A toy and gadget brand that sells online wants a folding camera quadcopter drone for beginners and families. Its buyers fly indoors and in calm, dry weather, film themselves, and carry the craft in a small bag. It arrives by parcel, so it must travel folded. Most returns come from broken rotor blades, tired batteries and worn motors. The owner must be able to change the battery without tools, and a blade with one small screwdriver.

The pilot must be able to turn the camera view in flight. The craft should hold its place over the floor without satellites and notice obstacles on all four sides. One push of a button must stop the rotors even if the software hangs. It charges from the micro-USB B leads that the brand already packs (mouth 6.9 x 1.85 mm, 5 V).

The maker is a general consumer-goods firm. It has moulding, presswork, printing, machining and assembly lines, and regular suppliers of castings, springs, textiles, electronics, motors, optics and packaging.

| Need | Target or limit |
|---|---|
| Volume | 200,000 a year |
| Take-off mass | 150 g target, 250 g limit |
| Size in flight, rotors turning | 340 x 340 x 90 mm at most |
| Size folded | 180 x 135 x 90 mm at most |
| Hover on one charge | 13 min |
| Lift at full power | twice its own weight |
| Camera view | straight ahead to straight down, within 2 s |
| Hard landing | 10 times its weight, on one foot at worst |
| Push on the power button | 5 N |
| Charging | 2 h |
| Life | 200 flights |
| Parcel drop, folded | 1 m, nothing broken |

---

**What the mass sets**

1. **Loads.** I aim at 150 g, but the parts add up to an estimated 172 g, so I size everything for that. The weight is 0.172 × 9.81 = 1.69 N, or 0.42 N per rotor in hover. With 1.0 N from each rotor, full power lifts 4.0 / 1.69 = 2.4 times the weight. A landing at ten times the weight is 17 N, at worst on one foot.

**Large rotors in a small bag**

2. **Rotors of 140 mm.** Hover power falls as the rotor grows. With 100 mm rotors, the current would rise from about 5 A to 7 A and the flight would shrink to some 10 min. Rotors of 163 mm, with 14 mm between them, would fill the 340 mm limit. They would need 55 mm arms on the same hinges, and two such arms cannot lie end to end between hinges 109 mm apart.

3. **Four arms that fold at one level.** Fixed arms lose at once, because the motor cups alone span 182 x 176 mm. Arms stacked at two heights could be longer, but they need two arm mouldings and a deeper hull. I put the hinges 89.4 mm apart across and 109 mm along, with 42 mm from hinge to motor. Folded, the two motors of one side stand 109 − 84 = 25 mm apart, which leaves 3 mm between 22 mm cups. One arm moulding then serves all four corners. Open, the motors stand 160 x 154 mm apart, with 14 mm between the nearest rotor circles.

4. **Blades that fold too.** Each blade turns on a shoulder screw 5.4 mm from the rotor's axis, and spin throws it straight. It gives way when it hits something, and one screw replaces it. Laid back along the hull, the blades bring the folded craft to about 159 x 121 mm. In flight they can still cut a hand or face, so each motor cup needs a clip-on guard round the outside of its rotor, at most 19 mm beyond the tips. That need is missed so far: the guards' clips and weight have to be worked out. Their weight calls for a larger cell. The pack is full, so its case and bay must grow too, with lift, landing and charging worked out again.

**Arms that stay where the hand puts them**

5. **Hinge.** The arm turns on a hollow 4.0 mm post in a 4.15 mm bore. The longer part of the post rises from the lower shell, and a shorter part comes down from the upper one. A 1.7 x 10 mm screw ties them together, with 0.1 mm of end float for the arm. A thrust face above the arm reaches 6.1 mm out from the hinge, so a landing does not lean on the post alone.

6. **Detent.** A separate catch would add a spring and a button at each corner. Instead, the arm's wire cover is acetal and ends in a 16 mm spring leaf, whose two ridges drop into notches in the shell. The leaf presses with about 12 N as it leaves a notch. With friction of 0.25 it holds 12 N × tan(55° + 14°) × 4.5 mm = 0.14 N m. The motor's reaction is 0.012 N m at most. A bump of 0.14 / 0.042 = 3.3 N on a guard could fold the arm in flight, so the guard must also hook onto the hull. At the leaf's root the stress is 12 × 16 / (8.9 × 2.4² / 6) = 22 MPa.

**Drive for 200 flights**

7. **Brushless motors.** Two hundred flights are 44 h. Small brushed motors commonly wear out after about ten. The 1503 outrunner of 2,750 rpm/V gives 3.5 mN m per ampere, so 12 mN m at 3.5 A. Torque follows thrust, so hover takes 0.42 × 12 = 5 mN m against 8 rated. Full power takes the motor's peak of 12, so it is for short bursts. Two 1.5 x 4 x 2 mm bearings carry the shaft.

8. **A battery that slides out at the tail.** A cell glued into the hull would send the whole craft back when it tires. The pack carries its own charger and a thumb latch, and meets three blade contacts. Its 1,300 mAh cell, with 85% of the charge used, gives 0.85 × 1.3 Ah / 5 A = 0.22 h. At full power the motors draw 14 A, or 10.8 C of the cell's 15 C. The rest of the craft adds 0.8 A. Contacts rated at 15 A would have no reserve for wear and could overheat beside the cell, so the blades are 0.8 mm thick and rated at 20 A.

9. **Power button.** It turns over a flip-flop that works the supply transistors, with no firmware between. But it lies on the roof among the turning rotors, so the handset has a stop button too. Its receiver in the craft, a chip apart from the flight controller, pulses a timer for as long as it runs and no stop comes. When the pulses cease, the timer clears the flip-flop, so the stop works even if either chip hangs. The handset's own chip could hang too, so the stop button resets it, and after such a reset it sends the stop before all else.

**Seeing ahead, down and around**

10. **Tilting camera.** A hand-set tilt cannot change in flight, and a servo in the hull needs a linkage. A 2 g servo inside the head turns the head against its own fixed horn. Even with 10 g placed at the lens face, 13.3 mm out, the head needs 1.3 mN m against 8 rated. At 60° a second, 90° takes 1.5 s. A lug stops the head just past each end, before its ribbon is taut.

11. **Position and obstacles.** A second camera looks down through the belly and measures drift. For obstacles, four sensor pairs in the hull would need four receivers. A turret on the roof needs only one receiver for four infrared diodes. Its ports lie about 13 mm above the blades, so the middle of each beam passes over the rotors.

**Hull**

12. **Two ABS shells, 1.1 mm thick, that meet at the hinge level.** Each corner is a trough below and a plate above, tied into the hull by ribs. The arm swings between them and stops against the trough's walls.

**Making**

- Shells, arms, belly cover, nose grille, vent strip, tail trim, button, camera and turret housings, battery case: injection-moulded ABS with about 1° of draft. Upper shell, button and camera bezel are painted.
- Arm covers: moulded acetal, for the spring leaf.
- Blades: moulded PA6 in two hands, four of each.
- Camera window: moulded acrylic. Cell guard: die-cut polycarbonate film.
- Boards: FR4 with placed and reflowed parts; the turret's diodes and receiver have leads, soldered in holes.
- Bought: handset, motors, servo, cameras, Wi-Fi module, cell, infrared diodes and receiver, connectors, switch, screws and the box's pulp tray.

**Wiring**

- Three 0.9 mm leads run down from each motor, along the arm and past the hinge in a slack bow, which winds onto the boss as the arm folds. They are soldered to the main board: a plug small enough to pass the slot in the motor cup would run at its full 3.5 A rating, and could overheat once worn. A drop of silicone glue holds them to the board beside the joints, so that folding doesn't work the strands loose.
- The front camera's ribbon lies in a shallow way between belly cover and hull.
- The servo's lead leaves through the hollow right trunnion.

**Assembly**

1. Build the camera head, hang it in its bracket and screw that under the nose.
2. Fit the belly cover with Wi-Fi module and downward camera.
3. Screw each motor into its arm, close the wire cover, and set the arms on their posts.
4. Fit the main board with its button, solder and glue the motor leads to it, then fit the nose grille with its lamps.
5. Connect and lower the upper shell, then drive six shell and four hinge screws from below.
6. Screw on the blades, hand by hand. Plug in the turret and slide in the battery.

The owner changes the battery by thumb and a blade with one screw. A broken arm means opening the ten screws of the hull and unsoldering three leads, which I accept.

**Check against the brief**

| Target | Verdict |
|---|---|
| 200,000 a year | Not shown: moulded or die-cut parts and bought units suit it, but mould cavities and line times must be worked out, above all for 12 × 200,000 = 2.4 million soldered motor leads a year; not costed |
| 150 g / 250 g | Target missed at an estimated 172 g, mostly by the large shells; limit met. Can the buyer accept that, with the guards and larger cell on top? |
| 340 x 340 x 90 mm | Met: 300 x 294 x 77 mm, or at most 338 x 332 mm across the guards |
| 180 x 135 x 90 mm folded | Met, with the guards off: 159 x 121 x 77 mm |
| 13 min hover | Missed until the larger cell is worked out: 0.22 × 60 = 13 min without the guards leaves nothing for their weight |
| Twice its weight | To be tested: 2.4 worked out at 172 g on a full cell; guards and larger cell may then add 4.0 / (2 × 9.81) − 0.172 = 0.032 kg, and less once the lift of a part-drained cell is worked out |
| View, 2 s | Met: 90° in 1.5 s |
| Landing, 17 N on one foot | To be tested at the arm's root |
| Button, 5 N | To be tested |
| Rotors stop without software | To be tested from the roof and from the handset; the flip-flop cuts the supply without firmware |
| Charging in 2 h | To be tested: 1.3 Ah at 1 A is 1.3 h, plus the taper |
| 200 flights | To be tested |
| 1 m parcel drop | To be tested; a folded arm lets go at 0.14 / 0.042 = 3.3 N on its motor, so a moulded pulp tray in the box holds all four motors |
| Battery without tools, blade with one screwdriver | Met in method, but not shown to last: the latch bends at a neck 10.2 mm wide, 1 mm thick and only 0.9 mm long. If that took all 3.2° (0.056 rad), its skin would stretch by 0.5 × 0.056 / 0.9 = 3%, and ABS bears about 1.5% in repeated bending. A longer neck must be drawn, and its life is to be tested |
| Micro-USB B lead | Met, with the pack out of the hull: its socket is on top, takes 5 V and has a mouth of 6.9 x 1.85 mm |
| Holding its place, noticing obstacles | To be tested |

Weak spots, which stay open:

- The camera's lower edge clears the plane of the feet by only 0.5 mm as it tilts, so it will brush grass, and a hard landing with the head part-tilted can strike it. The legs must grow; the height limit leaves 90 − 77 = 13 mm for that.
- The blades must be laid back by hand before the arms fold, and nothing in the hinges enforces that order. Done the wrong way round, it can break a blade, so a guide that sweeps the blades back has to be worked out, or the buyer asked whether a printed warning is enough.

The model that follows shows the craft without its handset and pulp tray, and still lacks the guards, the larger cell, the latch's longer neck and the longer legs. All four hold up its release, and so do the questions of weight and of the blades' folding order until they are settled.

design.py (build123d, millimetres) builds the pieces and their assembly, and ends with product, the parts list, where each made piece names the folder of its shop programs. Its other words: bodies: what moves as one, the first standing still; joins: how the copies of a body hold; joints: a tree, each at 0 in the pose drawn; after: joints that move first; holds_by: the pair that keeps a setting, or hand, or load; stops: copies that meet at the end of a range; followers: pushed along until they touch; cables: drawn only; order: each copy with the way it comes from, and how far; show: about six seconds of the product at work; comes_out: pulls right out; limbs: a latch, tab or flap that bends as part of its piece; yearly: how many are made in a year; spec: the ratings, loads, sizes and flows of such a product; drives: what moves each axis; tools: tool points with their payload; balances: it walks, flies, swims or balances. Part 1 of 3:

FILE: design.py
"""S99 folding camera quadcopter. In the craft's own frame the nose points to -y and its left is +x; it stands with its tail to the front."""
import math
from functools import cache

from build123d import *


WALL = 1.1
THIN = 1.0  # wall of small covers and floors
DRAFT = 1.0
PIN_DRAFT = 0.75
LEAD_IN = 0.4
SMALL, LARGE = 1.4, 1.7  # tapping screws
PILOT = {SMALL: 1.1, LARGE: 1.35}
CLEAR = {SMALL: 1.6, LARGE: 1.9}
HEAD_ROOM = {SMALL: 3.0, LARGE: 3.5}

# Axes
HINGE_X, HINGE_Y = 44.7, 54.5
ARM_L, ARM_ANGLE = 42, 32.5
FOLD = 90 + ARM_ANGLE
CORNERS = {"front left": (1, -1), "front right": (-1, -1), "rear left": (1, 1), "rear right": (-1, 1)}
TILT_Y, TILT_Z, TILT_RANGE = -68.5, 13.8, 90
SOLE_Z = -2.4  # the feet: the camera clears their plane at every tilt
ROTOR_POSE = {"front left": (48, -4, -10), "front right": (-31, -8, -19), "rear left": (-45, -4, -8), "rear right": (4, 55, 52)}  # bell, then each blade on it

# Body: outlines are the +x half from nose to tail, as (x, y) or (x, y, corner radius)
BELLY_Z, SEAM_Z = 15, 32
NOSE = [(0, -76.3, 110), (20.3, -73.4, 7), (28.4, -62.6, 6), (28.3, -21, 2)]
WAIST_X = 24.4
TAIL = [(27.1, 28, 4), (26.3, 46, 40), (22.9, 71.4, 6), (0, 74, 90)]
PLAN = [*NOSE, (WAIST_X, -15.6), (WAIST_X, 23), *TAIL]
HOOD = [*NOSE, (12, 1.4)]
HOOD_TOP = [(0, -66.8, 85), (17.5, -64, 7), (25.2, -57, 6), (25.6, -20, 2), (10.5, 0.1)]
HIP = [(18.1, 10), *TAIL]
BROW_Z, DECK_Z, HIP_Z = 38.2, 37.6, 40.2
ROOF = [(-80, 38.2), (-70, 41.9), (-60, 44.2), (-45, 45.8), (-20, 46.4), (10, 46.4), (30, 45.9), (52, 44.4)]  # crown height along y
SPINE_X, SPINE_END = 16.3, 47.8
CHIN_Z, CHIN_TOP = 25.8, 27
CHIN_CUT = [(34, -85), (34, -53), (21, -53), (19.5, -48.8)]  # the camera's bay
SCOOP = [(15.9, -72), (14.4, -49.8, 1.5), (0, -47.4, 45)]
SCOOP_Z = 41.4
VENT_PEGS = [(-8.75, -50.1), (8.75, -50.1)]
VENT_TEETH, VENT_PITCH = 11, 2.5
GRILLE_Z0, GRILLE_Z1, GRILLE_END = 28, 36.8, -65
GRILLE_Z = (GRILLE_Z0 + GRILLE_Z1) / 2
SLATS, SLAT_PITCH, SLAT_X, NOSE_EYE_X = 4, 1.9, 18.7, 23.3
NOSE_LAMP_Y = -68
TRIM_Z = HIP_Z - THIN
TRIM = [(0, SPINE_END + 0.7), (18.9, SPINE_END + 0.7), (18.9, 37.2), (20, 37.2), (24.6, 44.4), (21.6, 70, 4.5), (0, 72.6, 90)]  # the front tips are blunt
EYE_X, EYE_Y = 13, 58.8
LOUVRES, LOUVRE_PITCH, LOUVRE_DEPTH = 7, 2.3, 0.6
RAIL_ENDS = [[(s * 8.9, 70.1), (s * 17, 69.1), (s * 17, 75), (s * 8.9, 75)] for s in (-1, 1)]  # where the rim of the tail rises to the trim's rails
BUTTON_Y, BUTTON_D, BUTTON_SEAT_Z, BUTTON_PLAY, BUTTON_TRAVEL = 19, 9.2, 44.4, 0.3, 0.25
TAIL_SCREWS = [(-19.6, 62), (19.6, 62)]
TAIL_SCREW_Z = 29.4
RIBS_Y = (-9, 8)

# Stub wings, about the hinge: u along the open arm, v toward the waist
WING = [(-20.2, -11.7), (2.4, -8.4), (6.4, -6), (6.4, 6), (2.2, 8.8), (-35.3, 12.1)]
TROUGH_Z, TROUGH_FLOOR, PLATE_Z = 23, 24.3, 36
WING_SCREWS = [(s * x, y) for x, y in ((30.5, -37.6), (29, 36.3)) for s in (-1, 1)]
HINGES = [(sx * HINGE_X, sy * HINGE_Y) for sx, sy in CORNERS.values()]
WING_SCREW_Z = TROUGH_Z + 1.5
STUB_D, STUB_Z = 5.4, WING_SCREW_Z + WALL  # seats of the wing screws
POST_D, POST_Z, POST_PLAY, END_FLOAT = 4.0, 30.6, 0.15, 0.1  # the hinge post rises from the trough, and meets a short one from the plate
CAM_Z, DETENT_R0, DETENT_R1, DETENT_CREST, DETENT_FLANK = 24.5, 3.5, 5.5, 0.8, 35  # flanks off upright
DETENT_PRELOAD, DETENT_RISE = 0.4, 0.55  # the leaf presses with 5 N in the notch and 12 N out of it, and holds 0.14 N m against the motor's 0.012
GUSSETS_Y, KNEES_Y = (-52, -44.5, -37.6, 36.3, 44.5, 52), (-39, 33, 50)  # tie the plates and the troughs into the hull

# Arms
ARM_W, ARM_Z0, ARM_Z1, ARM_LEAN = 11.4, 24.6, 33.7, 0.12
COVER_Z, COVER_SCREW_U, BOSS_D = ARM_Z0 + 0.9, 20.5, POST_D + 2.3
LEAF_U, LEAF_Z, FORK_U, FORK_Z = 16, ARM_Z0 + 2.4, 3.4, ARM_Z0 + 1.6  # root and tip of the cover's spring leaf
CUP_D, CUP_Z, MOTOR_Z = 22, 41, 39
LEG_U = 5.1
WIRE_U, WIRE_D = -7.6, 0.9  # where the motor leads pass the cup's floor

# Motors and blades
BELL_D, BELL_H, BELL_TOP, SHAFT_D = 18.4, 9, 1.4, 1.5
MOTOR_HOLES = [(4.5 * math.cos(math.radians(a)), 4.5 * math.sin(math.radians(a))) for a in (60, 180, 300)]
BEARINGS_Z = (0, 5)
BLADE_R, BOSS_H, SHOULDER_D, SHOULDER_H = 5.4, 4.5, 2.4, 3.7
BLADE = [  # along the blade; leading edge across and high; trailing edge across and high; thickness
    (1.5, 2.2, 3.5, -2.2, 3.1, 1.3), (6, 4.3, 4.0, -4.8, 2.0, 1.3), (11.5, 5.4, 4.6, -6.9, 0.6, 1.2), (19, 5.9, 4.8, -9.0, -0.7, 1.1),
    (28, 5.7, 4.1, -10.1, -1.2, 1.0), (37, 4.8, 3.2, -10.2, -1.4, 0.9), (46, 3.5, 2.4, -9.6, -1.4, 0.8), (56, 1.9, 1.6, -7.9, -1.1, 0.8), (66, 0.2, 0.7, -4.8, -0.5, 0.7)]
BLADE_TIP = [(-5, -14), (62.3, -14), (62.6, -6.2, 2.5), (65.2, -0.4, 1.2), (58, 8), (-5, 8)]
CAMBER, EDGE = 0.05, 0.5

# Camera, about the tilt axis
FACE = [(-12.5, 8.4, 1.2), (-12.5, -3.9, 1.5), (-8, -8.4, 1.5), (12.5, -8.4, 1.2), (12.5, 8.4, 1.2)]
FACE_Y, HEAD_R = -12.3, 11.7
HEAD_SIDE = [(-16, -8.5), (8.3, -8.5, 3), (HEAD_R / math.cos(math.radians(35)), 0, HEAD_R), (8.3, 8.5, 3), (-16, 8.5)]  # the rear is round about the axis
PANES = [[(-4.7, 2.9, 0.4), (11.2, 2.9, 0.4), (11.2, 7.2, 0.6), (-3, 7.2, 0.4)],
         [(-8.6, -5.7, 0.4), (-7.3, -7.2, 0.4), (11.2, -7.2, 0.6), (11.2, 1.9, 0.4), (-5.3, 1.9, 0.4)]]
LENS_X, LENS_Z, LENS_D = 1.5, -1.3, 4.2
MODULE_W, MODULE_Y = 8.5, -5.6  # camera module and its back face
FLEX_W, FLEX_TAIL, FLEX_T, FLEX_Y = 6, 12.5, 0.12, 3.9  # its 24-way flex at 0.5 pitch, and where that leaves the head
TRUNNION_D, TRUNNION_BORE = 5.6, 3.4
TILT_LUG, TILT_LUG_X, TILT_LUG_PLAY = 3.9, 15.4, 0.3  # a square lug at the end of the right trunnion runs between the wall and the rib of the cheek's cap
TILT_STOP_Y = 4  # the cap's screw pads stop that lug just past each end of the tilt, before the flex is taut
SERVO_X0, SERVO_X1, SERVO_Y0, SERVO_Y1, SERVO_T = -4.4, 11.2, -3.1, 10.3, 6.2
SPLINE_X0, SPLINE_X1, HORN_X0, HORN_X1, HORN_GRIP = 14.6, 15.8, 15.2, 16.4, 0.03
HORN = [(1.2, -6.3, 1), (2.4, 0), (1.2, 6.3, 1)]  # half of the servo's two-armed horn, in (y, z)
HEAD_SCREW = (-8.2, 5.5)
CHEEK = [(13, 9.3), (17.6, 9.3), (18.6, 8.3), (18.7, 7.4), (19.9, 6.9), (20, 5.6), (21, 5.1), (21.3, 0)]  # x, radius
CHEEK_X, CHEEK_SCREW_Y, BRACKET_SCREW_Y, CHEEK_WIRE_Y = 15.8, 6.1, 11, 3

# Obstacle turret, about its own middle
TURRET_Y, SOCKET_Z, SEAT_PLAY = -20.4, 43.3, 0.15
FOOT = [(13.6, -17.2, 13), (15, 17.6, 7)]
CATCH_Y, CATCH_W, CATCH_BARB = 3, 5, 0.55  # a catch under each long side of the foot
FOOT_Z, NECK_Z, TRAY_Z, PORT_Z, CAP_Z = 52, 55.3, 57.5, 66.6, 72.6
TURRET_W, CAP_W, TURRET_L, SIDE_PORT_X = 24.6, 22.6, 29.6, 15.5
TURRET_SCREWS = [(4.5, -6.8), (-4.5, 6.8)]
TURRET_BOARD_Z, EMITTER_R = 60, 7.9
LEAD_PITCH, LEAD_W, LEAD_HOLE = 2.54, 0.5, 0.9  # square leads of 3 mm diodes
TURRET_PADS = [(x, -5.6) for x in (-5.7, -3.9, -2.1, -0.3)]
PLUG_W, PLUG_T = 8.4, 2.4  # four ways at 2.0 pitch

# Battery
PACK_X = 15.4
PACK = [(PACK_X, -1, 0.8), (PACK_X, 71.9, 1.2), (0, 73.8, 90)]
PACK_Z0, PACK_SEAM, PACK_Z1 = 16.3, 22, 27.9
SNAPS_Y, SNAP_W, SNAP_T, SNAP_WINDOW, SNAP_Z, SNAP_TOP, SNAP_BARB = (9, 63), 6, 1.05, 3.4, 18.6, 24, 0.5  # two loops on each side of the lid, over barbs on the tray
SNAP_PLAY = 0.15  # room past each barb, so that its loop springs in before the seam shuts
BAY_X, GUIDE_X, BAY_FRONT, BAY_MOUTH = PACK_X + SNAP_T + 0.1, PACK_X + 0.1, -0.95, 51.5
RAILS_Y, RAIL_L, RAIL_X, RAIL_Z = (7, 21, 38), 6, 13.9, PACK_Z1 + 0.15  # hold the pack down on its way to the blades
PAD_Y, LATCH_ROOT, BARB_Y, BARB_H, LATCH_ANGLE = 60, 68, 48.5, 0.9, 3.2
PACK_VENTS_X = (-7.6, -3.8, 0, 3.8, 7.6)
CONTACT_X, CONTACT_PITCH, USB_X = -6, 2.0, 5.5
CHARGE_Y, CHARGE_Z, CONNECTOR_Y = 2.7, (PACK_Z0 + PACK_Z1) / 2, -3.2
CELL_LEADS, CELL_LEAD_Z = (-9.5, -6, -2.5), 20.2  # plus, thermistor and minus
CELL, CELL_Y, PACK_LUGS_Y = (28, 62, 7.5), 38.5, (6.5, 70.3)
CELL_Z = PACK_Z1 - THIN - 0.1 - CELL[2]  # it hangs on tape; swollen by a tenth, it still leaves the latch its 0.7 of lift
GUARD_Y, GUARD_W, GUARD_T = 55, 22, 0.5

# Boards and belly
BOARD_Z, BOARD_T = 29.5, 0.8
BOARD_TOP = BOARD_Z + BOARD_T
BOARD_X, BOARD_Y0, BOARD_Y1 = 21.5, -42.5, 51.5
BOARD_SCREWS = [(s * 19.2, y) for y in (-39, 22) for s in (-1, 1)]
MOTOR_PAD_X, MOTOR_PAD_Y, MOTOR_PAD_PITCH = 11.7, {-1: -BOARD_Y0 - 2.5, 1: BOARD_Y1 - 2.5}, 1.5  # the motor leads are soldered near the board's ends
SOCKETS = {"servo": (3, 0, -32.8), "nose lamp": (2, 0, -27), "video": (4, 0, -38.6), "turret": (4, 0, -9.5), "tail lamp": (2, 0, 47.5)}  # ways, x, y
PLUNGER_D, PLUNGER_H = 3, 13
AERIAL_PAD = (18.8, 3)
LAMP_LEDS, LAMP_PADS = (-5, 5), ((-1.1, 1.8), (1.1, 1.8))
HATCH_X, HATCH_Y0, HATCH_Y1 = 15.5, -44.5, -7
HATCH_SCREWS = [(-18.6, -26), (18.6, -26)]
VIDEO_Y, VIDEO_SIZE, FLOW_Y, FLOW_Z = -31, (28, 21), -14, BELLY_Z + 6
FLEX_SOCKETS = [(LENS_X, -7.5), (0, 5.5)]  # on the video module: front camera, flow camera

CUT, KEEP = Mode.SUBTRACT, Mode.INTERSECT
FRONT = Plane.XZ  # sketches in (x, z); heights run toward the nose
SIDE = Plane.YZ  # sketches in (y, z); heights run along x


# ---------------------------------------------------------------- sketches and features

def both(half):
    """The whole outline from its +x half."""
    return [*half, *[(-p[0], *p[1:]) for p in reversed(half) if p[0]]]


def oblong(x0, x1, y0, y1, r=0):
    return [(x0, y0, r), (x1, y0, r), (x1, y1, r), (x0, y1, r)]


def centred(x, y, w, h, r=0):
    return oblong(x - w / 2, x + w / 2, y - h / 2, y + h / 2, r)


def turned(x, y, angle):
    c, s = math.cos(math.radians(angle)), math.sin(math.radians(angle))
    return x * c - y * s, x * s + y * c


def corners_of(points):
    """Each corner with its radius and the directions of the sides that meet there."""
    at = [Vector(*p[:2]) for p in points]
    return [(b, p[2] if len(p) > 2 else 0, (b - a).normalized(), (c - b).normalized()) for p, a, b, c in zip(points, at[-1:] + at, at, at[1:] + at[:1])]


def inset(points, by):
    """The outline moved inward."""
    hand = math.copysign(1, sum(a[0] * b[1] - b[0] * a[1] for a, b in zip(points, points[1:] + points[:1])))
    moved = []
    for at, r, before, after in corners_of(points):
        p = at + Vector(0, 0, hand).cross(before + after) * (by / (1 + before.dot(after)))
        moved.append((p.X, p.Y, r and max(r - by * math.copysign(1, hand * before.cross(after).Z), 0.15)))
    return moved


def sketch(points, height=0, on=Plane.XY):
    """A polygon with rounded corners."""
    runs = []
    for at, r, before, after in corners_of(points):
        half = math.acos(min(before.dot(after), 1)) / 2
        reach = r * math.tan(half)
        runs.append((at - before * reach, at + (after - before).normalized() * (r / math.cos(half) - r), at + after * reach) if r else (at,))
    edges = []
    for run, following in zip(runs, runs[1:] + runs[:1]):
        edges += [Edge.make_three_point_arc(*run)] if len(run) == 3 else []
        edges.append(Edge.make_line(run[-1], following[0]))
    return on.offset(height) * Face(Wire(edges))


def stack(levels, on=Plane.XY, mode=Mode.ADD):
    """Feature: straight walls through outlines at several heights."""
    return loft([sketch(points, z, on) for points, z in levels], ruled=True, mode=mode)


def slope(length, draft):
    return abs(length) * math.tan(math.radians(draft))


def drafted(points, z0, z1, draft=DRAFT, on=Plane.XY):
    """An outline at z0 that narrows by its draft on the way to z1."""
    return Solid.make_loft([sketch(p, z, on).outer_wire() for p, z in ((points, z0), (inset(points, slope(z1 - z0, draft)), z1))], ruled=True)


def pads(outlines, z0, z1, draft=DRAFT, on=Plane.XY, mode=Mode.ADD):
    """Feature: drafted pads or pockets."""
    add([drafted(points, z0, z1, draft, on) for points in outlines], mode=mode)


def pad(points, z0, z1, draft=DRAFT, on=Plane.XY, mode=Mode.ADD):
    pads([points], z0, z1, draft, on, mode)


def peg(x, y, d, z0, z1, draft=PIN_DRAFT, on=Plane.XY):
    """A round of diameter d at z0 that narrows by its draft on the way to z1."""
    base = Plane(on.from_local_coords((x, y, z0)), x_dir=on.x_dir, z_dir=on.z_dir * math.copysign(1, z1 - z0))
    return Solid.make_cone(d / 2, d / 2 - slope(z1 - z0, draft), abs(z1 - z0), base) if draft else Solid.make_cylinder(d / 2, abs(z1 - z0), base)


def pegs(places, d, z0, z1, draft=PIN_DRAFT, on=Plane.XY, mode=Mode.ADD):
    """Feature: drafted bosses or holes."""
    add([peg(x, y, d, z0, z1, draft, on) for x, y in places], mode=mode)


def holes(places, d, z0, z1, draft=0, on=Plane.XY):
    pegs(places, d, z0, z1, draft, on, CUT)


def pilots(places, screw, z0, z1, on=Plane.XY):
    """Feature: cored holes for tapping screws, entered at z0."""
    holes(places, PILOT[screw], z0, z1, PIN_DRAFT, on)


def domes(places, d, z, rise, on=Plane.XY):
    """Feature: ball caps that stand on the height z."""
    r = (d * d / 4 + rise * rise) / (2 * rise)
    cap = Solid.make_sphere(r, angle1=math.degrees(math.asin(1 - rise / r)))
    add([on.location * Pos(x, y, z + rise - r) * cap for x, y in places])


def lathe(profile, mode=Mode.ADD):
    """Feature: a profile of (radius, z) revolved about z."""
    revolve(sketch(profile, 0, Plane.XZ), Axis.Z, mode=mode)


def on_wing(points, sx, sy):
    """Points about a hinge, in the body's frame."""
    out = []
    for u, v, *rest in points:
        x, y = turned(u, v, -ARM_ANGLE)
        out.append((sx * (HINGE_X + x), sy * (HINGE_Y - y), *rest))
    return out


def on_wings(points):
    return [on_wing(points, *corner) for corner in CORNERS.values()]


def on_catches(profile, width):
    """A profile of (outward, z), drawn along each long side of the turret's foot."""
    (x0, y0, _), (x1, y1, _) = FOOT
    x, along = x0 + (x1 - x0) * (CATCH_Y - y0) / (y1 - y0), Vector(x1 - x0, y1 - y0).normalized()
    catch = drafted(profile, -width / 2, width / 2, 0, Plane((x, CATCH_Y, 0), x_dir=(along.Y, -along.X, 0), z_dir=-along))
    return [catch, catch.mirror(Plane.YZ)]


def hinge_posts(root):
    """Feature: the four hinge posts of one shell, from their roots to their chamfered tips."""
    neck = POST_Z + math.copysign(LEAD_IN, root - POST_Z)
    pegs(HINGES, POST_D, neck, root, -PIN_DRAFT)
    pegs(HINGES, POST_D, neck, POST_Z, 45)


def detent_ridges(z, crest=DETENT_CREST, play=0):
    """A ridge on each side of the hinge, its crest at z; with play at its ends, its notch."""
    foot = crest + 2 * slope(ARM_Z0 - z, DETENT_FLANK)
    profile = [(-crest / 2, z), (crest / 2, z), (foot / 2, ARM_Z0), (-foot / 2, ARM_Z0)]
    return [drafted(profile, s * (DETENT_R0 - play), s * (DETENT_R1 + play), 0, FRONT) for s in (-1, 1)]


def heading(corner):
    sx, sy = CORNERS[corner]
    return sy * (90 - sx * (90 - ARM_ANGLE))


ORIGIN = [(0, 0)]
STOP_V = ARM_W / 2 + 0.02
SWING = [(0, -STOP_V), (5, -STOP_V), (5, -10), (16, -10), (16, 16), turned(16, STOP_V, FOLD), turned(0, STOP_V, FOLD)]  # its first and last side stop the arm
STOP = [(-1, -10), (8, -10), (8, -5), (1.5, -5), (0.5, -6), (-1, -6)]  # the wall is solid where the open arm bears on it
TURRET_SEAT = [(x, y + TURRET_Y, r) for x, y, r in both(FOOT)]
GRILLE_MOUTH = oblong(-35, 35, -85, GRILLE_END)
TAIL_EYES = [(-EYE_X, EYE_Y), (EYE_X, EYE_Y)]
BRACKET_SCREWS = [(s * CHEEK_X, TILT_Y + BRACKET_SCREW_Y) for s in (-1, 1)]


# ---------------------------------------------------------------- body

@cache
def under_roof(drop):
    """All that lies under the crowned roof, lowered by drop."""
    sections = []
    for y, z in ROOF:
        p = [Vector(x, y, z - drop - fall) for x, fall in ((-32, 3.3), (-17, 1.4), (0, 0), (17, 1.4), (32, 3.3))]
        floor = [Vector(x, y, 20) for x in (32, -32)]
        sections.append(Wire([Edge.make_line(p[0], p[1]), Edge.make_three_point_arc(*p[1:4]), *(Edge.make_line(a, b) for a, b in zip([p[3], p[4], *floor], [p[4], *floor, p[0]]))]))
    return Solid.make_loft(sections)


@cache
def upper_skin(wall=0.0):
    """Hood, spine, waist and hips; with a wall, the room in them."""
    z0, knee = SEAM_Z - bool(wall), 0.4 * wall
    with BuildPart() as skin:
        stack([(inset(both(HOOD), wall), z0), (inset(both(HOOD), wall + 0.35), BROW_Z - knee), (inset(both(HOOD_TOP), wall * 1.3), 47 - knee)])
        spine = lambda x, end: inset(oblong(-x, x, -30, end), wall)
        stack([(spine(19.5, SPINE_END + 0.5), z0), (spine(19.3, SPINE_END + 0.4), DECK_Z - 1), (spine(SPINE_X - 0.8, SPINE_END), 47)])
        add(under_roof(wall), mode=KEEP)
        deck = inset(oblong(-WAIST_X, WAIST_X, -28, 34), wall)
        stack([(deck, z0), (inset(deck, 0.25), DECK_Z - 2.2 - knee), (inset(deck, 2.3 - 0.6 * wall), DECK_Z - wall * 1.4)])
        add(hips(wall))
        pad(inset(both(SCOOP), -wall), SCOOP_Z - wall, 48, -12, mode=CUT)
        pad(inset(TURRET_SEAT, -SEAT_PLAY - wall), SOCKET_Z - wall, 48, -7, mode=CUT)  # the seat's flare leads the turret in
    return skin.part


def hips(wall):
    with BuildPart() as hip:
        plan = inset(both(HIP), wall)
        stack([(plan, SEAM_Z - bool(wall)), (inset(plan, 0.3), HIP_Z - 3 - wall), (inset(plan, 1.5 - 0.7 * wall), HIP_Z - wall * (1 + THIN / WALL))])
        pad([(5, DECK_Z - 1.4 - wall), (36, HIP_Z + 0.1 - wall), (36, 45), (5, 45)], -30, 30, 0, SIDE, CUT)
    return hip.part


def wing_plates(wall=0.0):
    """The four grey plates; with a wall, the room under them."""
    with BuildPart() as plates:
        for plan in on_wings(inset(WING, wall)):
            stack([(plan, SEAM_Z - bool(wall)), (inset(plan, 0.1), PLATE_Z - 1.8 - 0.6 * wall), (inset(plan, 1.8 - 0.6 * wall), PLATE_Z - 1.2 * wall)])
        if wall:
            pads(on_wings(STOP), PLATE_Z, SEAM_Z - 2, mode=CUT)
    return plates.part


def gussets():
    """Each plate's thick tip, and the ribs that run from under it through the wall to the roof."""
    with BuildPart() as ribs:
        pads(on_wings(oblong(-3.6, 8, -10, 12)), ARM_Z1 + 0.2, PLATE_Z, -DRAFT)
        for s in (-1, 1):
            for y in GUSSETS_Y:
                stack([(oblong(s * x0, s * x1, y - half, y + half), z) for x0, x1, half, z in ((25, 31, 0.6, SEAM_Z + 0.2), (22.5, 38, 0.63, 34.4), (16, 38.2, 0.75, 45))])
        add(upper_skin(WALL / 2) + wing_plates(WALL / 2), mode=KEEP)
    return ribs.part


@cache
def make_upper_shell():
    with BuildPart() as shell:
        add(upper_skin())
        add(wing_plates())
        pads(on_wings([(-19, -9.3), (1.7, -6.3), (4.3, -4.7), (4.3, 3.6), (-29, 3.6)]), PLATE_Z - 0.1, PLATE_Z + 0.3, 70)
        domes(HINGES, 5.4, PLATE_Z + 0.1, 1.3)
        # the line across the nose, the gutters beside the spine, and the seat of the tail trim
        line = both([(0, -72.3, 110), (19, -69.7, 4), (26.6, -61.8), (30, -61.4)])
        line = [*line[:4], (30, -50), (-30, -50), *line[4:]]
        add(drafted(line, 39, 47, 0).cut(drafted(inset(line, 0.5), 38, 48, 0), drafted(oblong(-35, 35, -60.5, -45), 38, 48, 0), Pos(0, 0.05, -0.15) * upper_skin()), mode=CUT)
        pads([[(s * 19.4, -8), (s * 21.5, -10.8), (s * 21.5, 15.5), (s * 19.4, 11.5)] for s in (-1, 1)], DECK_Z - 0.5, DECK_Z + 0.1, -10, mode=CUT)
        pad(both([(0, SPINE_END + 0.6), (18.8, SPINE_END + 0.6), (18.8, 35.1), (30, 52.6), (30, 80)]), TRIM_Z, 46, 0, mode=CUT)
        add(upper_skin(WALL), mode=CUT)
        add(wing_plates(WALL) - drafted(both(PLAN), SEAM_Z, PLATE_Z, -PIN_DRAFT), mode=CUT)
        add(gussets())
        pads(on_wings(inset(SWING, ARM_LEAN)), ARM_Z1 + 0.2, SEAM_Z - 1, -DRAFT, mode=CUT)
        pad(GRILLE_MOUTH, GRILLE_Z1 + 0.1, SEAM_Z - 1, -DRAFT, mode=CUT)
        add([trim_hump(0, 68, 75) & drafted(both(TRIM), TRIM_Z, 45, 8) & drafted(end, TRIM_Z, 45) for end in RAIL_ENDS])
        # the wide thrust faces that the arms are sprung against, hinge posts and screw posts
        pads(on_wings(oblong(-3.5, 6.1, -6.2, 5.8, 1)), ARM_Z1, ARM_Z1 + 0.3, 0)
        hinge_posts(ARM_Z1 + 0.1)
        pegs(WING_SCREWS, 3.4, STUB_Z, PLATE_Z - 0.5, -PIN_DRAFT)
        pegs(TAIL_SCREWS, 3.6, TAIL_SCREW_Z + WALL, TRIM_Z - 0.5, -PIN_DRAFT)
        pilots(HINGES, LARGE, POST_Z, PLATE_Z - 0.7)
        pilots(WING_SCREWS, LARGE, STUB_Z, PLATE_Z + 1)
        holes(WING_SCREWS, 2.4, PLATE_Z + 0.1, PLATE_Z - 0.4, 45)
        pilots(TAIL_SCREWS, LARGE, TAIL_SCREW_Z + WALL, TRIM_Z - 1.5)
        # button guide, sleeve and windows for the turret, and holes for trim, vent strip and tail light
        pegs([(0, BUTTON_Y)], BUTTON_D + 2.8, BUTTON_SEAT_Z, BUTTON_SEAT_Z + 1.1)
        holes([(0, BUTTON_Y)], BUTTON_D + 0.3, BUTTON_SEAT_Z, 48)
        holes([(0, BUTTON_Y)], BUTTON_D + 0.3 + 2 * LEAD_IN, BUTTON_SEAT_Z, BUTTON_SEAT_Z + LEAD_IN, 45)
        pad(centred(0, TURRET_Y, PLUG_W + 3.3, PLUG_T + 3.3), SOCKET_Z - 0.5, SOCKET_Z - 2.9)
        pad(centred(0, TURRET_Y, PLUG_W + 0.1, PLUG_T + 0.1), SOCKET_Z - 3, SOCKET_Z + 0.1, 0, mode=CUT)
        add([Pos(0, TURRET_Y) * window for window in on_catches(oblong(-1.8, SEAT_PLAY, SOCKET_Z - 2, SOCKET_Z), CATCH_W + 0.6)], mode=CUT)
        holes(TAIL_EYES, 3.8, TRIM_Z - 2, TRIM_Z + 1)
        pad(oblong(-8.5, 8.5, EYE_Y - 7, EYE_Y + 2.8, 1), TRIM_Z - 2, TRIM_Z + 1, 0, mode=CUT)
        holes(VENT_PEGS, 1.5, SCOOP_Z - 2, SCOOP_Z + 0.1)
    return shell.part


@cache
def lower_skin(wall=0.0):
    """The hull under the seam; with a wall, the room in it."""
    with BuildPart() as skin:
        plan = inset(both(PLAN), wall)
        stack([(plan, SEAM_Z + bool(wall)), (inset(plan, 0.6), BELLY_Z + 1.4 + 0.4 * wall), (inset(plan, 1.8 - 0.6 * wall), BELLY_Z + wall)])
        pad(inset(both(CHIN_CUT), -wall), CHIN_Z + (CHIN_TOP - CHIN_Z) * wall / WALL, BELLY_Z - 1, -DRAFT, mode=CUT)
    return skin.part


def troughs(wall):
    """The room in the four black troughs."""
    with BuildPart() as room:
        pads(on_wings(inset(WING, wall)), SEAM_Z + 0.5, TROUGH_Z + (TROUGH_FLOOR - TROUGH_Z) * wall / WALL, 1.5)
        pads([oblong(-28.7, 28.7, -70, -49.5), oblong(-26.2, 26.2, 49.5, 70), *on_wings(STOP)], TROUGH_Z - 1, SEAM_Z + 1, DRAFT, mode=CUT)
    return room.part


def bay_mouth():
    """The open underside of the battery tunnel at the tail."""
    return drafted(oblong(-BAY_X - 0.2, BAY_X + 0.2, BAY_MOUTH, 80), BELLY_Z - 0.5, PACK_Z1 + 0.2, PIN_DRAFT)


def rail_windows():
    """The open floor under each of the battery's rails."""
    return [drafted(oblong(s * (RAIL_X - 0.3), s * (BAY_X + 0.4), y - 0.25, y + RAIL_L + 0.25), BELLY_Z - 0.5, BOARD_Z - 0.5, PIN_DRAFT) for s in (-1, 1) for y in RAILS_Y]


@cache
def make_lower_shell():
    floor = BELLY_Z + WALL
    with BuildPart() as shell:
        add(lower_skin())
        pads(on_wings(WING), SEAM_Z, TROUGH_Z, 1.5)
        add(lower_skin(WALL), mode=CUT)
        add(troughs(WALL), mode=CUT)
        pads(on_wings(SWING), TROUGH_FLOOR, SEAM_Z + 1, -PIN_DRAFT, mode=CUT)
        pad(GRILLE_MOUTH, GRILLE_Z0 - 0.1, SEAM_Z + 1, -DRAFT, mode=CUT)
        add(lower_fittings())
        # battery tunnel, with the window for the latch and slots under the battery's vents
        add(bay_mouth(), mode=CUT)
        pads([oblong(-6, 6, BARB_Y - 4.5, BARB_Y + 0.35), *[centred(x, y, 2.4, 16, 1.1) for x in PACK_VENTS_X for y in (13.5, 32.5)]], BELLY_Z - 0.1, floor + 0.1, 0, mode=CUT)
        pad([(BAY_MOUTH - 0.9, floor), (BAY_MOUTH + 0.1, floor - 0.55), (BAY_MOUTH + 0.1, floor)], -BAY_X, BAY_X, 0, SIDE, CUT)  # leads the pack's nose in
        # ramped rails over the pack, and two keys that stop its loops if it is upside down
        add(rail_windows(), mode=CUT)
        rails = [[(y, RAIL_Z), (y + RAIL_L - 2, RAIL_Z), (y + RAIL_L, RAIL_Z + 0.9), (y + RAIL_L, BOARD_Z), (y, BOARD_Z)] for y in RAILS_Y]
        key = [(GUIDE_X, 66.5), (GUIDE_X, 68.3), (BAY_X, 70.1), (BAY_X + 0.5, 70.1), (BAY_X + 0.5, 66.5)]
        for s in (-1, 1):
            pads(rails, s * RAIL_X, s * (BAY_X + 0.7), 0, SIDE)
            pad([(s * x, y) for x, y in key], PACK_Z1 + 0.3, SNAP_TOP + 0.4)
        # hinge posts, each on a thrust collar and a disc that is notched for the open and the folded arm
        pegs(HINGES, 2 * DETENT_R1 + 0.1, TROUGH_FLOOR, CAM_Z, 0)
        notches = detent_ridges(CAM_Z - DETENT_RISE - 0.05, DETENT_CREST - 0.1, 0.15)
        add([Pos(*at) * Rot(0, 0, angle) * notch for at, c in zip(HINGES, CORNERS) for angle in (heading(c), 90) for notch in notches], mode=CUT)
        pegs(HINGES, BOSS_D, CAM_Z, STUB_Z - END_FLOAT, 0)
        hinge_posts(CAM_Z)
        # screw seats from below
        pegs(WING_SCREWS, STUB_D, TROUGH_Z, STUB_Z, 0)
        holes(HINGES + WING_SCREWS, HEAD_ROOM[LARGE], TROUGH_Z, WING_SCREW_Z)
        holes(TAIL_SCREWS, HEAD_ROOM[LARGE], TAIL_SCREW_Z, BELLY_Z - 1, -PIN_DRAFT)
        holes(HINGES + WING_SCREWS, CLEAR[LARGE], TROUGH_Z, POST_Z)
        holes(TAIL_SCREWS, CLEAR[LARGE], TAIL_SCREW_Z, SEAM_Z)
        pilots(BOARD_SCREWS, SMALL, BOARD_Z, BOARD_Z - 6)
        pilots(HATCH_SCREWS, SMALL, BELLY_Z, BELLY_Z + 4.5)
        holes(BRACKET_SCREWS, CLEAR[LARGE], CHIN_Z, CHIN_TOP)
        pad(centred(-CHEEK_X, TILT_Y + CHEEK_WIRE_Y, 3.4, 6, 0.5), CHIN_Z, CHIN_TOP, 0, mode=CUT)  # passes the servo's plug
        pad(oblong(-HATCH_X, HATCH_X, HATCH_Y0, HATCH_Y1, 2), BELLY_Z - 0.1, floor + 0.1, 0, mode=CUT)
        # ribs that locate the upper shell
        for s in (-1, 1):
            for y in RIBS_Y:
                stack([(oblong(s * (BOARD_X + 0.1), s * (WAIST_X - back), y - half, y + half), z) for back, half, z in ((1.2, 0.6, BOARD_Z - 0.1), (1.25, 0.56, SEAM_Z + 1), (1.7, 0.54, SEAM_Z + 3))])
    return shell.part


def lower_fittings():
    """Battery bay, ribs and bosses."""
    z = BELLY_Z + WALL / 2
    with BuildPart() as inside:
        outer = [(11.5, BAY_FRONT - 1.55), (GUIDE_X + 1.55, BAY_FRONT - 1.55), (GUIDE_X + 1.55, 2.6), (BAY_X + 1.55, 5.2), (BAY_X + 1.55, BAY_MOUTH - 3), (BAY_X + 1.7, BAY_MOUTH - 1), (BAY_X + 1.7, 76)]
        inner = [(BAY_X - 0.4, 76), (BAY_X - 0.4, BAY_MOUTH + 0.3), (BAY_X + 0.2, BAY_MOUTH + 0.3), (BAY_X, BAY_MOUTH - 3), (BAY_X, 5.5), (GUIDE_X, 3), (GUIDE_X, BAY_FRONT), (11.5, BAY_FRONT)]  # closes in on the nose
        pads([[(s * x, y) for x, y in outer + inner] for s in (-1, 1)], z, BOARD_Z, PIN_DRAFT)
        pads([oblong(-20, 20, y0 + RAIL_L + 1.8, y1 - 1.8) for y0, y1 in zip(RAILS_Y, (*RAILS_Y[1:], BAY_MOUTH))], PACK_SEAM + 1.5, BOARD_Z + 1, -5, mode=CUT)  # air
        pad(oblong(-BAY_X - 0.4, BAY_X + 0.4, BAY_MOUTH + 1.5, 76), PACK_Z1 + 0.1, BOARD_Z, 0)
        pads([oblong(s * (BAY_X + 0.8), s * 29, y - 0.7, y + 0.7) for s in (-1, 1) for y in KNEES_Y], z, PACK_SEAM + 1.5, PIN_DRAFT)
        pads([oblong(s * (BAY_X + 0.6), s * 26, y - 0.8, y + 0.8) for s in (-1, 1) for y in RIBS_Y], z, BOARD_Z, PIN_DRAFT)
        pads([centred(x + math.copysign(2.3, x), y, 10, 5.9) for x, y in TAIL_SCREWS], z, TAIL_SCREW_Z + WALL, PIN_DRAFT)
        pegs(BOARD_SCREWS, 3.6, z, BOARD_Z)
        pegs(HATCH_SCREWS, 3.4, z, BELLY_Z + 5.6)
        pads([centred(x, -71.5, 4, 1.2) for x in (-7, 7)], CHIN_TOP - 0.5, GRILLE_Z0 + 0.4)  # backstops of the grille
        add(lower_skin(WALL / 2), mode=KEEP)
    return inside.part


def nose_band(depth):
    """All that lies behind the nose's face by more than depth."""
    return drafted(inset(both([*NOSE[:3], (NOSE[3][0], -50)]), depth), 20, 45, 0)


@cache
def make_nose_grille():
    eyes, back = [(s * NOSE_EYE_X, GRILLE_Z) for s in (-1, 1)], -GRILLE_END + 0.2
    rows = [GRILLE_Z + (k - (SLATS - 1) / 2) * SLAT_PITCH for k in range(SLATS)]
    with BuildPart() as grille:
        pad(oblong(-30, 30, GRILLE_Z0, GRILLE_Z1), back, 78, PIN_DRAFT, FRONT)
        add(nose_band(0.2), mode=KEEP)
        add(drafted(oblong(-30, 30, CHIN_TOP + 0.02, GRILLE_Z1 + 0.7), back, 78, PIN_DRAFT, FRONT) & nose_band(1.55))  # flange, trapped by the shells
        pockets = [*[centred(0, z, 2 * SLAT_X, 0.5) for z in rows], *[centred(x + math.copysign(0.1, x), z, 6.4, 6.1, 0.8) for x, z in eyes]]
        add([drafted(p, 64, 78, -PIN_DRAFT, FRONT) - nose_band(1.4) for p in pockets], mode=CUT)
        pegs(eyes, 4, 64.5, 68.6, DRAFT, FRONT)
        domes(eyes, 3.8, 68.6, 1.5, FRONT)
        add(nose_band(2.65), mode=CUT)
        pad(oblong(-31, 31, 20, 45), 60, back, 0, FRONT, CUT)
        pads([centred(x, z, 5, 0.7) for x in LAMP_LEDS for z in rows[1:3]], 70, 77, -PIN_DRAFT, FRONT, CUT)  # ways for the light
        bosses = [(s * EYE_X, GRILLE_Z) for s in (-1, 1)]
        pegs(bosses, 3.2, -NOSE_LAMP_Y, 72.6, -PIN_DRAFT, FRONT)
        pilots(bosses, SMALL, -NOSE_LAMP_Y, -NOSE_LAMP_Y + 3.8, FRONT)
    return grille.part


@cache
def make_vent_strip():
    back = inset(both(SCOOP), 0.1)
    with BuildPart() as strip:
        pad(back, SCOOP_Z, SCOOP_Z + 2.4)
        add(Pos(0, -1.5) * drafted([(x * 1.05, y, r) for x, y, r in back], SCOOP_Z - 1, SCOOP_Z + 3, 0), mode=CUT)
        pad(oblong(-14, 14, -56, -40), SCOOP_Z, SCOOP_Z + 3, mode=KEEP)
        for x in [(k - VENT_TEETH // 2) * VENT_PITCH for k in range(VENT_TEETH)]:
            y = -49 - x * x / 95
            stack([(oblong(x - 0.8, x + 0.8, y - 1.9, y + 0.3), SCOOP_Z), (oblong(x - 0.75, x + 0.75, y - 1.85, y + 0.3), SCOOP_Z + 0.9), (oblong(x - 0.65, x + 0.65, y - 0.7, y + 0.3), SCOOP_Z + 2.3)])
        pegs(VENT_PEGS, 1.4, SCOOP_Z, SCOOP_Z - 1.6, 0)
    return strip.part


def trim_hump(wall, y0, y1):
    """The rails and the valley between them, falling toward the tail."""
    def section(y):
        top = 43 - 0.05 * (y - SPINE_END) - wall
        return both([(16.7 - wall, TRIM_Z - bool(wall)), (15.4 - wall, top), (10.3 + wall / 2, top), (9 + wall / 2, top - 1)]), -y
    return Solid.make_loft([sketch(*section(y), FRONT).outer_wire() for y in (y0, y1)], ruled=True)


@cache
def make_tail_trim():
    with BuildPart() as trim:
        add(trim_hump(0, SPINE_END - 1, 75))
        pad(both(TRIM), TRIM_Z, 45, 2, mode=KEEP)
        pad(both(TRIM), TRIM_Z, HIP_Z + 0.1, 2)
        add(trim_hump(WALL, SPINE_END + 1.9, 68), mode=CUT)
        pegs(TAIL_EYES, 8.3, HIP_Z, 43.4, 2)
        holes(TAIL_EYES, 6, 43.4, 42.5, 10)
        pegs(TAIL_EYES, 5, 42.5, 42.8, 20)
        domes(TAIL_EYES, 3.9, 42.8, 1)
        for k in range(LOUVRES):
            x = (k - LOUVRES // 2) * LOUVRE_PITCH
            pad(oblong(x - 0.5, x + 0.5, SPINE_END + 2.2, 62.3 - x * x / 30), TRIM_Z, 44, -DRAFT, mode=CUT)
        floor = trim_hump(LOUVRE_DEPTH, SPINE_END, 64) - trim_hump(LOUVRE_DEPTH + THIN, SPINE_END - 1, 65)  # the louvres are open only at their ends
        add(floor & drafted(oblong(-8, 8, SPINE_END + 4, EYE_Y - 0.3), 44, TRIM_Z))
        pads([inset(end, -0.1) for end in RAIL_ENDS], TRIM_Z, 45, 0, mode=CUT)
        pegs(TAIL_EYES, 3.5, TRIM_Z - WALL + 0.15, 41, -PIN_DRAFT)
        pilots(TAIL_EYES, SMALL, TRIM_Z - WALL, 41.8)
    return trim.part


@cache
def make_power_button():
    top, r, seat, plunger = 46.2, BUTTON_D / 2, BUTTON_SEAT_Z - BUTTON_PLAY, BOARD_TOP + PLUNGER_H
    with BuildPart() as button:
        lathe([(0, plunger - 3), (2.45, plunger - 3), (2.5, top - 1.2), (r - 1, top - 1.2), (r - 0.95, seat - 0.9), (r + 0.9, seat - 0.9), (r + 0.9, seat), (r, seat), (r, top, 0.2), (0, top)])
        # a socket that is pressed on the switch's plunger
        holes(ORIGIN, PLUNGER_D - 0.05, plunger - 3, plunger)
        holes(ORIGIN, PLUNGER_D + 0.6, plunger - 3, plunger - 2.6, 45)
        holes(ORIGIN, PLUNGER_D - 0.9, plunger, top - 1.2)
        with BuildSketch(Plane.XY.offset(top)):  # the on-off sign, sunk in the face
            Circle(2.9)
            Circle(2.3, mode=CUT)
            with Locations((0, 2.5)):
                Rectangle(1.8, 2, mode=CUT)
            with Locations((0, 1.6)):
                Rectangle(0.6, 3.4)
        extrude(amount=-0.2, mode=CUT)
    return button.part


FLEX_WAY, FLEX_WAY_Z = centred(LENS_X, HATCH_Y0 - 0.5, FLEX_W + 1, 4.6), BELLY_Z - 0.15  # the front camera's flex lies between cover and hull


@cache
def make_belly_cover():
    """Carries the video module and the flow camera."""
    z = BELLY_Z - WALL
    with BuildPart() as cover:
        pad(oblong(-21, 21, HATCH_Y0 - 1.5, HATCH_Y1 + 1.5, 3), BELLY_Z, z, 3)
        rim = oblong(-HATCH_X + 0.15, HATCH_X - 0.15, HATCH_Y0 + 0.15, HATCH_Y1 - 0.15, 1.9)
        pad(rim, BELLY_Z, BELLY_Z + 1.3)
        pad(inset(rim, WALL), BELLY_Z, BELLY_Z + 1.4, -DRAFT, mode=CUT)
        pad(oblong(-3, 6.5, HATCH_Y0 - 1.4, HATCH_Y0 + 2.5), z, z - 0.3, 10)  # backs the flex's way
        pad(FLEX_WAY, FLEX_WAY_Z, BELLY_Z + 1.4, 0, mode=CUT)
        pads([oblong(x - 0.65, x + 0.65, HATCH_Y0 + 1, FLOW_Y - 6) for x in range(-14, 15, 4)], z, z - 0.6, 10)
        pads([centred(x, VIDEO_Y + dy, 1.2, 7) for x in range(-12, 13, 4) for dy in (-5, 5)], z - 0.1, BELLY_Z + 0.1, 0, mode=CUT)
        pad(centred(0, FLOW_Y, MODULE_W + 2.5, MODULE_W + 2.5), BELLY_Z, FLOW_Z - 0.8)
        pad(centred(0, FLOW_Y, MODULE_W + 0.1, MODULE_W + 0.1), FLOW_Z - 3, FLOW_Z, -DRAFT, mode=CUT)
        holes([(0, FLOW_Y)], 6.8, BELLY_Z, FLOW_Z)
        holes([(0, FLOW_Y)], LENS_D + 0.5, BELLY_Z, z, -5)
        holes(HATCH_SCREWS, CLEAR[SMALL], z, BELLY_Z)
    return cover.part


# ---------------------------------------------------------------- arms, about the hinge, along +x

def arm_beam(wall=0.0):
    with BuildPart() as beam:
        w = ARM_W / 2
        plan = inset([(-w, -w, w - 0.1), (ARM_L - 5, -w), (ARM_L - 5, w), (-w, w, w - 0.1)], wall)
        stack([(plan, ARM_Z0 - bool(wall)), (inset(plan, ARM_LEAN), ARM_Z1 - 1.2 - 0.4 * wall), (inset(plan, 1.3 - 0.6 * wall), ARM_Z1 - wall)])
    return beam.part


def leg_outline(u, half, tip):
    return [(ARM_L + u, -half, 0.5), (ARM_L + tip - 0.36 * half, -half, 0.8), (ARM_L + tip, 0, 2 * half), (ARM_L + tip - 0.36 * half, half, 0.8), (ARM_L + u, half, 0.5)]


# The root's skirt is cut away for the cover's fork, and higher for the motor leads, which wrap the boss clear of its rounded ends
SKIRT_Z = 30.4
ROOT_WINDOWS = [(oblong(-8, FORK_U + 0.2, -8, 8), LEAF_Z + 0.5),
                ([(-8, -8), (2, -8), (2, -6), (1, -5.1, 0.45), (2, -4.2), (2, 4.2), (1, 5.1, 0.45), (2, 6), (2, 8), (-8, 8)], SKIRT_Z)]

@cache
def make_arm():
    cup, floor = [(ARM_L, 0)], MOTOR_Z - WALL
    with BuildPart() as arm:
        add(arm_beam())
        shoulders = oblong(0, 6.2, -ARM_W / 2, ARM_W / 2)  # bear on the stop and on the plate's thrust face
        pad(inset(shoulders, ARM_LEAN), ARM_Z1 - 1.2, ARM_Z1)
        pegs(cup, CUP_D, ARM_Z0, CUP_Z, DRAFT)
        add(arm_beam(WALL), mode=CUT)
        holes(cup, CUP_D - 2 * WALL, ARM_Z0, floor, DRAFT)
        holes(cup, BELL_D + 1, CUP_Z, MOTOR_Z, DRAFT)
        add(drafted(oblong(ARM_L + LEG_U, ARM_L + 12, -5.3, 5.3, 0.5), ARM_Z0, floor + 0.1, -PIN_DRAFT) & peg(ARM_L, 0, CUP_D - WALL, ARM_Z0, MOTOR_Z))
        stack([(leg_outline(LEG_U, 5.3, 11.4), ARM_Z0), (leg_outline(LEG_U + 0.4, 4.4, 10.8), SOLE_Z + 0.7), (leg_outline(LEG_U + 0.7, 3.8, 10.5), SOLE_Z)])
        stack([(oblong(ARM_L + 6, ARM_L + 9.55, -3.4, 3.4, 1.4), MOTOR_Z), (oblong(ARM_L + 6.5, ARM_L + 9.1, -2.9, 2.9, 1), SOLE_Z + 3.5)], mode=CUT)  # cores the leg
        # hinge boss with its ribs
        for window, z in ROOT_WINDOWS:
            pad(window, z, ARM_Z0 - 1, -DRAFT, mode=CUT)
        pegs(ORIGIN, BOSS_D, STUB_Z, ARM_Z1 - 0.5, -PIN_DRAFT)
        add([drafted(rib, SKIRT_Z, ARM_Z1, -PIN_DRAFT) & arm_beam(WALL / 2) for rib in (oblong(-6, LEAF_U + 0.5, -0.5, 0.5), centred(0, 0, 1, ARM_W))])
        for end, way in ((STUB_Z, 1), (ARM_Z1, -1)):
            holes(ORIGIN, POST_D + POST_PLAY, POST_Z, end, -PIN_DRAFT)
            holes(ORIGIN, POST_D + POST_PLAY + 2 * LEAD_IN, end, end + way * LEAD_IN, 45)
        # the seats of the cover: the leaf's root, the screw's boss and two ribs in the cup
        pads([oblong(LEAF_U, LEAF_U + 1, -2.4, 2.4), oblong(LEAF_U + 0.5, COVER_SCREW_U, -0.5, 0.5)], LEAF_Z, ARM_Z1 - 0.5, -PIN_DRAFT)
        pegs([(COVER_SCREW_U, 0)], 3.2, LEAF_Z, ARM_Z1 - 0.5, -PIN_DRAFT)
        pilots([(COVER_SCREW_U, 0)], SMALL, LEAF_Z, ARM_Z1 - 1.5)
        pads([centred(ARM_L, s * 9.2, 0.9, 1.6) for s in (-1, 1)], COVER_Z, floor + 0.1, -PIN_DRAFT)
        # the motor's face: clip, screws and the way for its leads and air
        holes(cup, 4.5, floor, MOTOR_Z)
        holes([(ARM_L + x, y) for x, y in MOTOR_HOLES], CLEAR[SMALL], floor, MOTOR_Z)
        pad(centred(ARM_L + WIRE_U, 0, 2.4, 8.4, 0.8), floor, MOTOR_Z, 0, mode=CUT)
    return arm.part


@cache
def make_arm_cover():
    """Closes the wire channel, and ends in the tapered acetal leaf of the detent, drawn unbent."""
    fork, strip, end = ARM_W / 2 - 0.1, ARM_W / 2 - WALL - 0.15, ARM_L + LEG_U - 0.2
    with BuildPart() as cover:
        with BuildSketch(Plane.XY.offset(ARM_Z0)):
            Circle(fork)
            half = [(0, fork), (FORK_U - 0.8, fork), (FORK_U, strip), (ARM_L, strip)]
            Polygon(*[(u, -v) for u, v in half], *reversed(half), align=None)
            with Locations((ARM_L, 0)):
                Circle(CUP_D / 2 - WALL - 0.15)
            Circle(BOSS_D / 2 + 0.2, mode=CUT)
        extrude(amount=LEAF_Z - ARM_Z0)
        side = [(-1.6, ARM_Z0), (end, ARM_Z0), (end, COVER_Z), (COVER_SCREW_U + 5, COVER_Z), (COVER_SCREW_U + 2.2, LEAF_Z), (LEAF_U, LEAF_Z), (FORK_U, FORK_Z), (-1.6, FORK_Z)]
        pad(side, -CUP_D, CUP_D, 0, FRONT, KEEP)
        add(detent_ridges(CAM_Z - DETENT_RISE - DETENT_PRELOAD))
        pads([centred(ARM_L + u, 0, 2, 12, 0.9) for u in (-4.5, -1.2, 2.1)], ARM_Z0, COVER_Z, 0, mode=CUT)  # air for the motor
        holes([(COVER_SCREW_U, 0)], HEAD_ROOM[SMALL], ARM_Z0, LEAF_Z - WALL)
        holes([(COVER_SCREW_U, 0)], CLEAR[SMALL], ARM_Z0, LEAF_Z)
    return cover.part


def blade_arc(row, lift, past=0):
    """Three points across the blade: trailing edge, middle and leading edge, lift half thicknesses off the camber line."""
    u, lead, lead_z, trail, trail_z, thick = row
    mid_z = (lead_z + trail_z) / 2 + CAMBER * (lead - trail)
    rise = (lead_z - trail_z) / (lead - trail) * past
    return [Vector(u, trail - past, trail_z - rise + lift * EDGE / 2), Vector(u, (lead + trail) / 2, mid_z + lift * thick / 2), Vector(u, lead + past, lead_z + rise + lift * EDGE / 2)]


@cache
def make_blade_b():
    """Turns anticlockwise seen from above."""
    sections = []
    for row in BLADE:
        top, under = blade_arc(row, 1), blade_arc(row, -1)
        sections.append(Face(Wire([Edge.make_three_point_arc(*top), Edge.make_line(top[2], under[2]), Edge.make_three_point_arc(*under[::-1]), Edge.make_line(under[0], top[0])])))
    with BuildPart() as blade:
        loft(sections)
        pad(BLADE_TIP, -4, 7, 0, mode=KEEP)
        lathe([(0, 0), (2.75, 0), (2.8, 2.2), (3.25, 2.6), (3.25, BOSS_H, 0.3), (0, BOSS_H)])
        holes(ORIGIN, 4.7, SHOULDER_H - 0.15, BOSS_H + 1)
        holes(ORIGIN, SHOULDER_D + 0.15, 0, BOSS_H)
    return blade.part


@cache
def make_blade_a():
    with BuildPart() as blade:
        add(make_blade_b())
        mirror(about=Plane.XZ, mode=Mode.REPLACE)
    return blade.part


# ---------------------------------------------------------------- camera, about the tilt axis

@cache
def head_skin(wall=0.0):
    """The camera's head, its sides drafted away from the seam; with a wall, the room in it."""
    with BuildPart() as skin:
        face = [FACE[0], (-12.65, 0), *FACE[1:4], (12.65, 0), FACE[4]]
        pad(inset(face, wall), -13, 15, 0, FRONT)
        pad(inset(HEAD_SIDE, wall), -14, 14, 0, SIDE, KEEP)
    return skin.part


def head_half(way):
    with BuildPart() as half:
        add(head_skin())
        pegs(ORIGIN, TRUNNION_D, -TILT_LUG_X, 14.3, 0, SIDE)
        add(head_skin(WALL), mode=CUT)
        with BuildPart() as ribs:  # cradles of servo and camera module, and the screw's boss
            beside = [LENS_X + s * (FLEX_W / 2 + 1.1) for s in (-1, 1)]  # the flex runs aft between them
            pads([*[oblong(x - 0.6, x + 0.6, SERVO_Y0 - 0.6, FLEX_Y - 1.5) for x in beside], centred(3, SERVO_Y1 - 3, 10, 1.2)], way * 8, way * SERVO_T / 2)
            pads([*[centred(x, SERVO_Y0 - 0.6, 1.7, 1.2) for x in beside], centred(SERVO_X0 - 0.65, -0.6, 1.25, 3)], way * 8, way * 1.6, PIN_DRAFT)
            pad(centred(LENS_X, MODULE_Y - 1.5, 6, 1.25), way * 8, LENS_Z + way * (MODULE_W / 2 + 0.05))
            pegs([HEAD_SCREW], 3.6 if way > 0 else 5.4, way * 8.5, 0)
            add(head_skin(THIN / 2), mode=KEEP)
        if way < 0:
            pad(oblong(-TILT_LUG_X, WALL - TILT_LUG_X, -TILT_LUG, 0), 0, -TILT_LUG, PIN_DRAFT)
        pad(oblong(-TILT_LUG_X, 15, FACE_Y, 13), 0, way * 9, PIN_DRAFT, mode=KEEP)
        holes(ORIGIN, TRUNNION_BORE, -16, 15, 0, SIDE)
    return half.part


@cache
def make_camera_top():
    with BuildPart() as top:
        add(head_half(1))
        pilots([HEAD_SCREW], SMALL, 0, 5)
    return top.part


@cache
def make_camera_bottom():
    with BuildPart() as bottom:
        add(head_half(-1))
        holes([HEAD_SCREW], HEAD_ROOM[SMALL], -THIN, -9, -PIN_DRAFT)
        holes([HEAD_SCREW], CLEAR[SMALL], -THIN, 0)
        pad(centred(LENS_X, FLEX_Y, FLEX_TAIL + 0.4, 1.2, 0.5), -9, -7, 0, mode=CUT)  # passes the flex's tail
    return bottom.part


@cache
def make_camera_bezel():
    with BuildPart() as bezel:
        pad(FACE, -FACE_Y, -FACE_Y + THIN, 5, FRONT)
        pads(PANES, -FACE_Y, -FACE_Y + THIN, -DRAFT, FRONT, CUT)
    return bezel.part


@cache
def make_camera_window():
    with BuildPart() as window:
        pad(inset(FACE, WALL + 0.15), -FACE_Y - THIN, -FACE_Y, 0, FRONT)
        for pane in PANES:
            pad(inset(pane, 0.1), -FACE_Y, -FACE_Y + THIN, DRAFT, FRONT)
            pad(inset([p[:2] for p in pane], 0.5), -FACE_Y + THIN, -FACE_Y + 0.4, 50, FRONT, CUT)
        holes([(LENS_X, LENS_Z)], LENS_D + 0.2, -FACE_Y - THIN, -FACE_Y + THIN, 0, FRONT)
    return window.part


def cheek(side, way, wall=0.0):
    """Half of a round, stepped cheek, above or below the axis; with a wall, the room in it."""
    profile = [(14.15, 8.15), (17.2, 8.15), (17.6, 6.3), (18.9, 5.7), (19, 4.3), (20, 3.9), (20.2, 0)] if wall else CHEEK
    x = profile[0][0]
    with BuildPart() as drum:
        revolve(sketch([(x - 1, 0), (x - 1, profile[0][1]), *profile[1:]]), Axis.X)
        lean = -1 if wall and wall < THIN else 1
        pad(oblong(x, 30, -12, 12), 0, way * 12, PIN_DRAFT * lean, mode=KEEP)
        if side < 0:
            mirror(about=Plane.YZ, mode=Mode.REPLACE)
    return drum.part


@cache
def bracket_room(wall):
    """The room in both cheeks and in the posts above them."""
    with BuildPart() as room:
        add([cheek(side, 1, wall) for side in (-1, 1)])
        pads([inset(oblong(s * 13, s * 18.2, -3.5, 5.6), wall) for s in (-1, 1)], 0, CHIN_Z - TILT_Z - wall, PIN_DRAFT)
    return room.part


def horn_seat(way, room, x0=HORN_X0, x1=HORN_X1):
    """Feature: a rib across the left cheek, in which one arm of the servo's horn is wedged when the cap is screwed on."""
    add(drafted(oblong(x0, x1, -5.2, 5.2), 0, way * 12, -PIN_DRAFT) & room)
    (tip, reach, _), (hub, _) = HORN[2], HORN[1]
    grip = [(hub - HORN_GRIP / 2, 0), (tip - HORN_GRIP / 2, way * reach), (tip - 0.2, way * (reach + 0.3))]
    pad(both(grip), x0 - 0.3, x1 + 0.3, 0, SIDE, CUT)


WIRE_SLOT = oblong(-CHEEK_X, -12, 1, 2.8)  # the servo's lead is laid in from the side, with its plug on
BRIDGE, BRIDGE_Z = oblong(-14, 14, 12.75, 14), 7  # the flex loops under it


@cache
def make_camera_bracket():
    top, xs = CHIN_Z - TILT_Z, (-CHEEK_X, CHEEK_X)
    screws, mounts = [(x, -CHEEK_SCREW_Y) for x in xs], [(x, BRACKET_SCREW_Y) for x in xs]
    with BuildPart() as bracket:
        add([cheek(side, 1) for side in (-1, 1)])
        for s in (-1, 1):
            pad([(s * CHEEK[0][0], -3.5), (s * 18.5, -3.5, 1), (s * 18.5, 14, 1), (s * CHEEK[0][0], 14)], 0, top, PIN_DRAFT)
        pad(inset(BRIDGE, 0.1), BRIDGE_Z, top, PIN_DRAFT)
        add(bracket_room(THIN), mode=CUT)
        add([drafted(centred(x, y, 5, 4.8), 10, 0, PIN_DRAFT) & peg(0, 0, 17.6, x - 2.2, x + 2.1, 0, SIDE) for x in xs for y in (-CHEEK_SCREW_Y - 0.3, CHEEK_SCREW_Y + 0.9)])
        holes(screws, HEAD_ROOM[SMALL], THIN, 10, -PIN_DRAFT)
        holes(screws, CLEAR[SMALL], 0, THIN)
        pegs([(x, CHEEK_SCREW_Y) for x in xs], PILOT[SMALL] - 0.15, 0, -1.5, 0)  # locate the caps
        holes(mounts, 3, 0, top - 6.5, PIN_DRAFT)
        holes([(x, 7.2) for x in xs], 2.8, top, 3, PIN_DRAFT)  # core the posts
        pilots(mounts, LARGE, top, top - 5.4)
        horn_seat(1, bracket_room(THIN / 2))
        holes(ORIGIN, TRUNNION_D + 0.2, -14.6, 14.6, 0, SIDE)
        holes([(-CHEEK_X + 0.2, CHEEK_WIRE_Y)], 2.8, top - THIN - 0.1, top)
        pad(WIRE_SLOT, 0, top, PIN_DRAFT, mode=CUT)
    return bracket.part
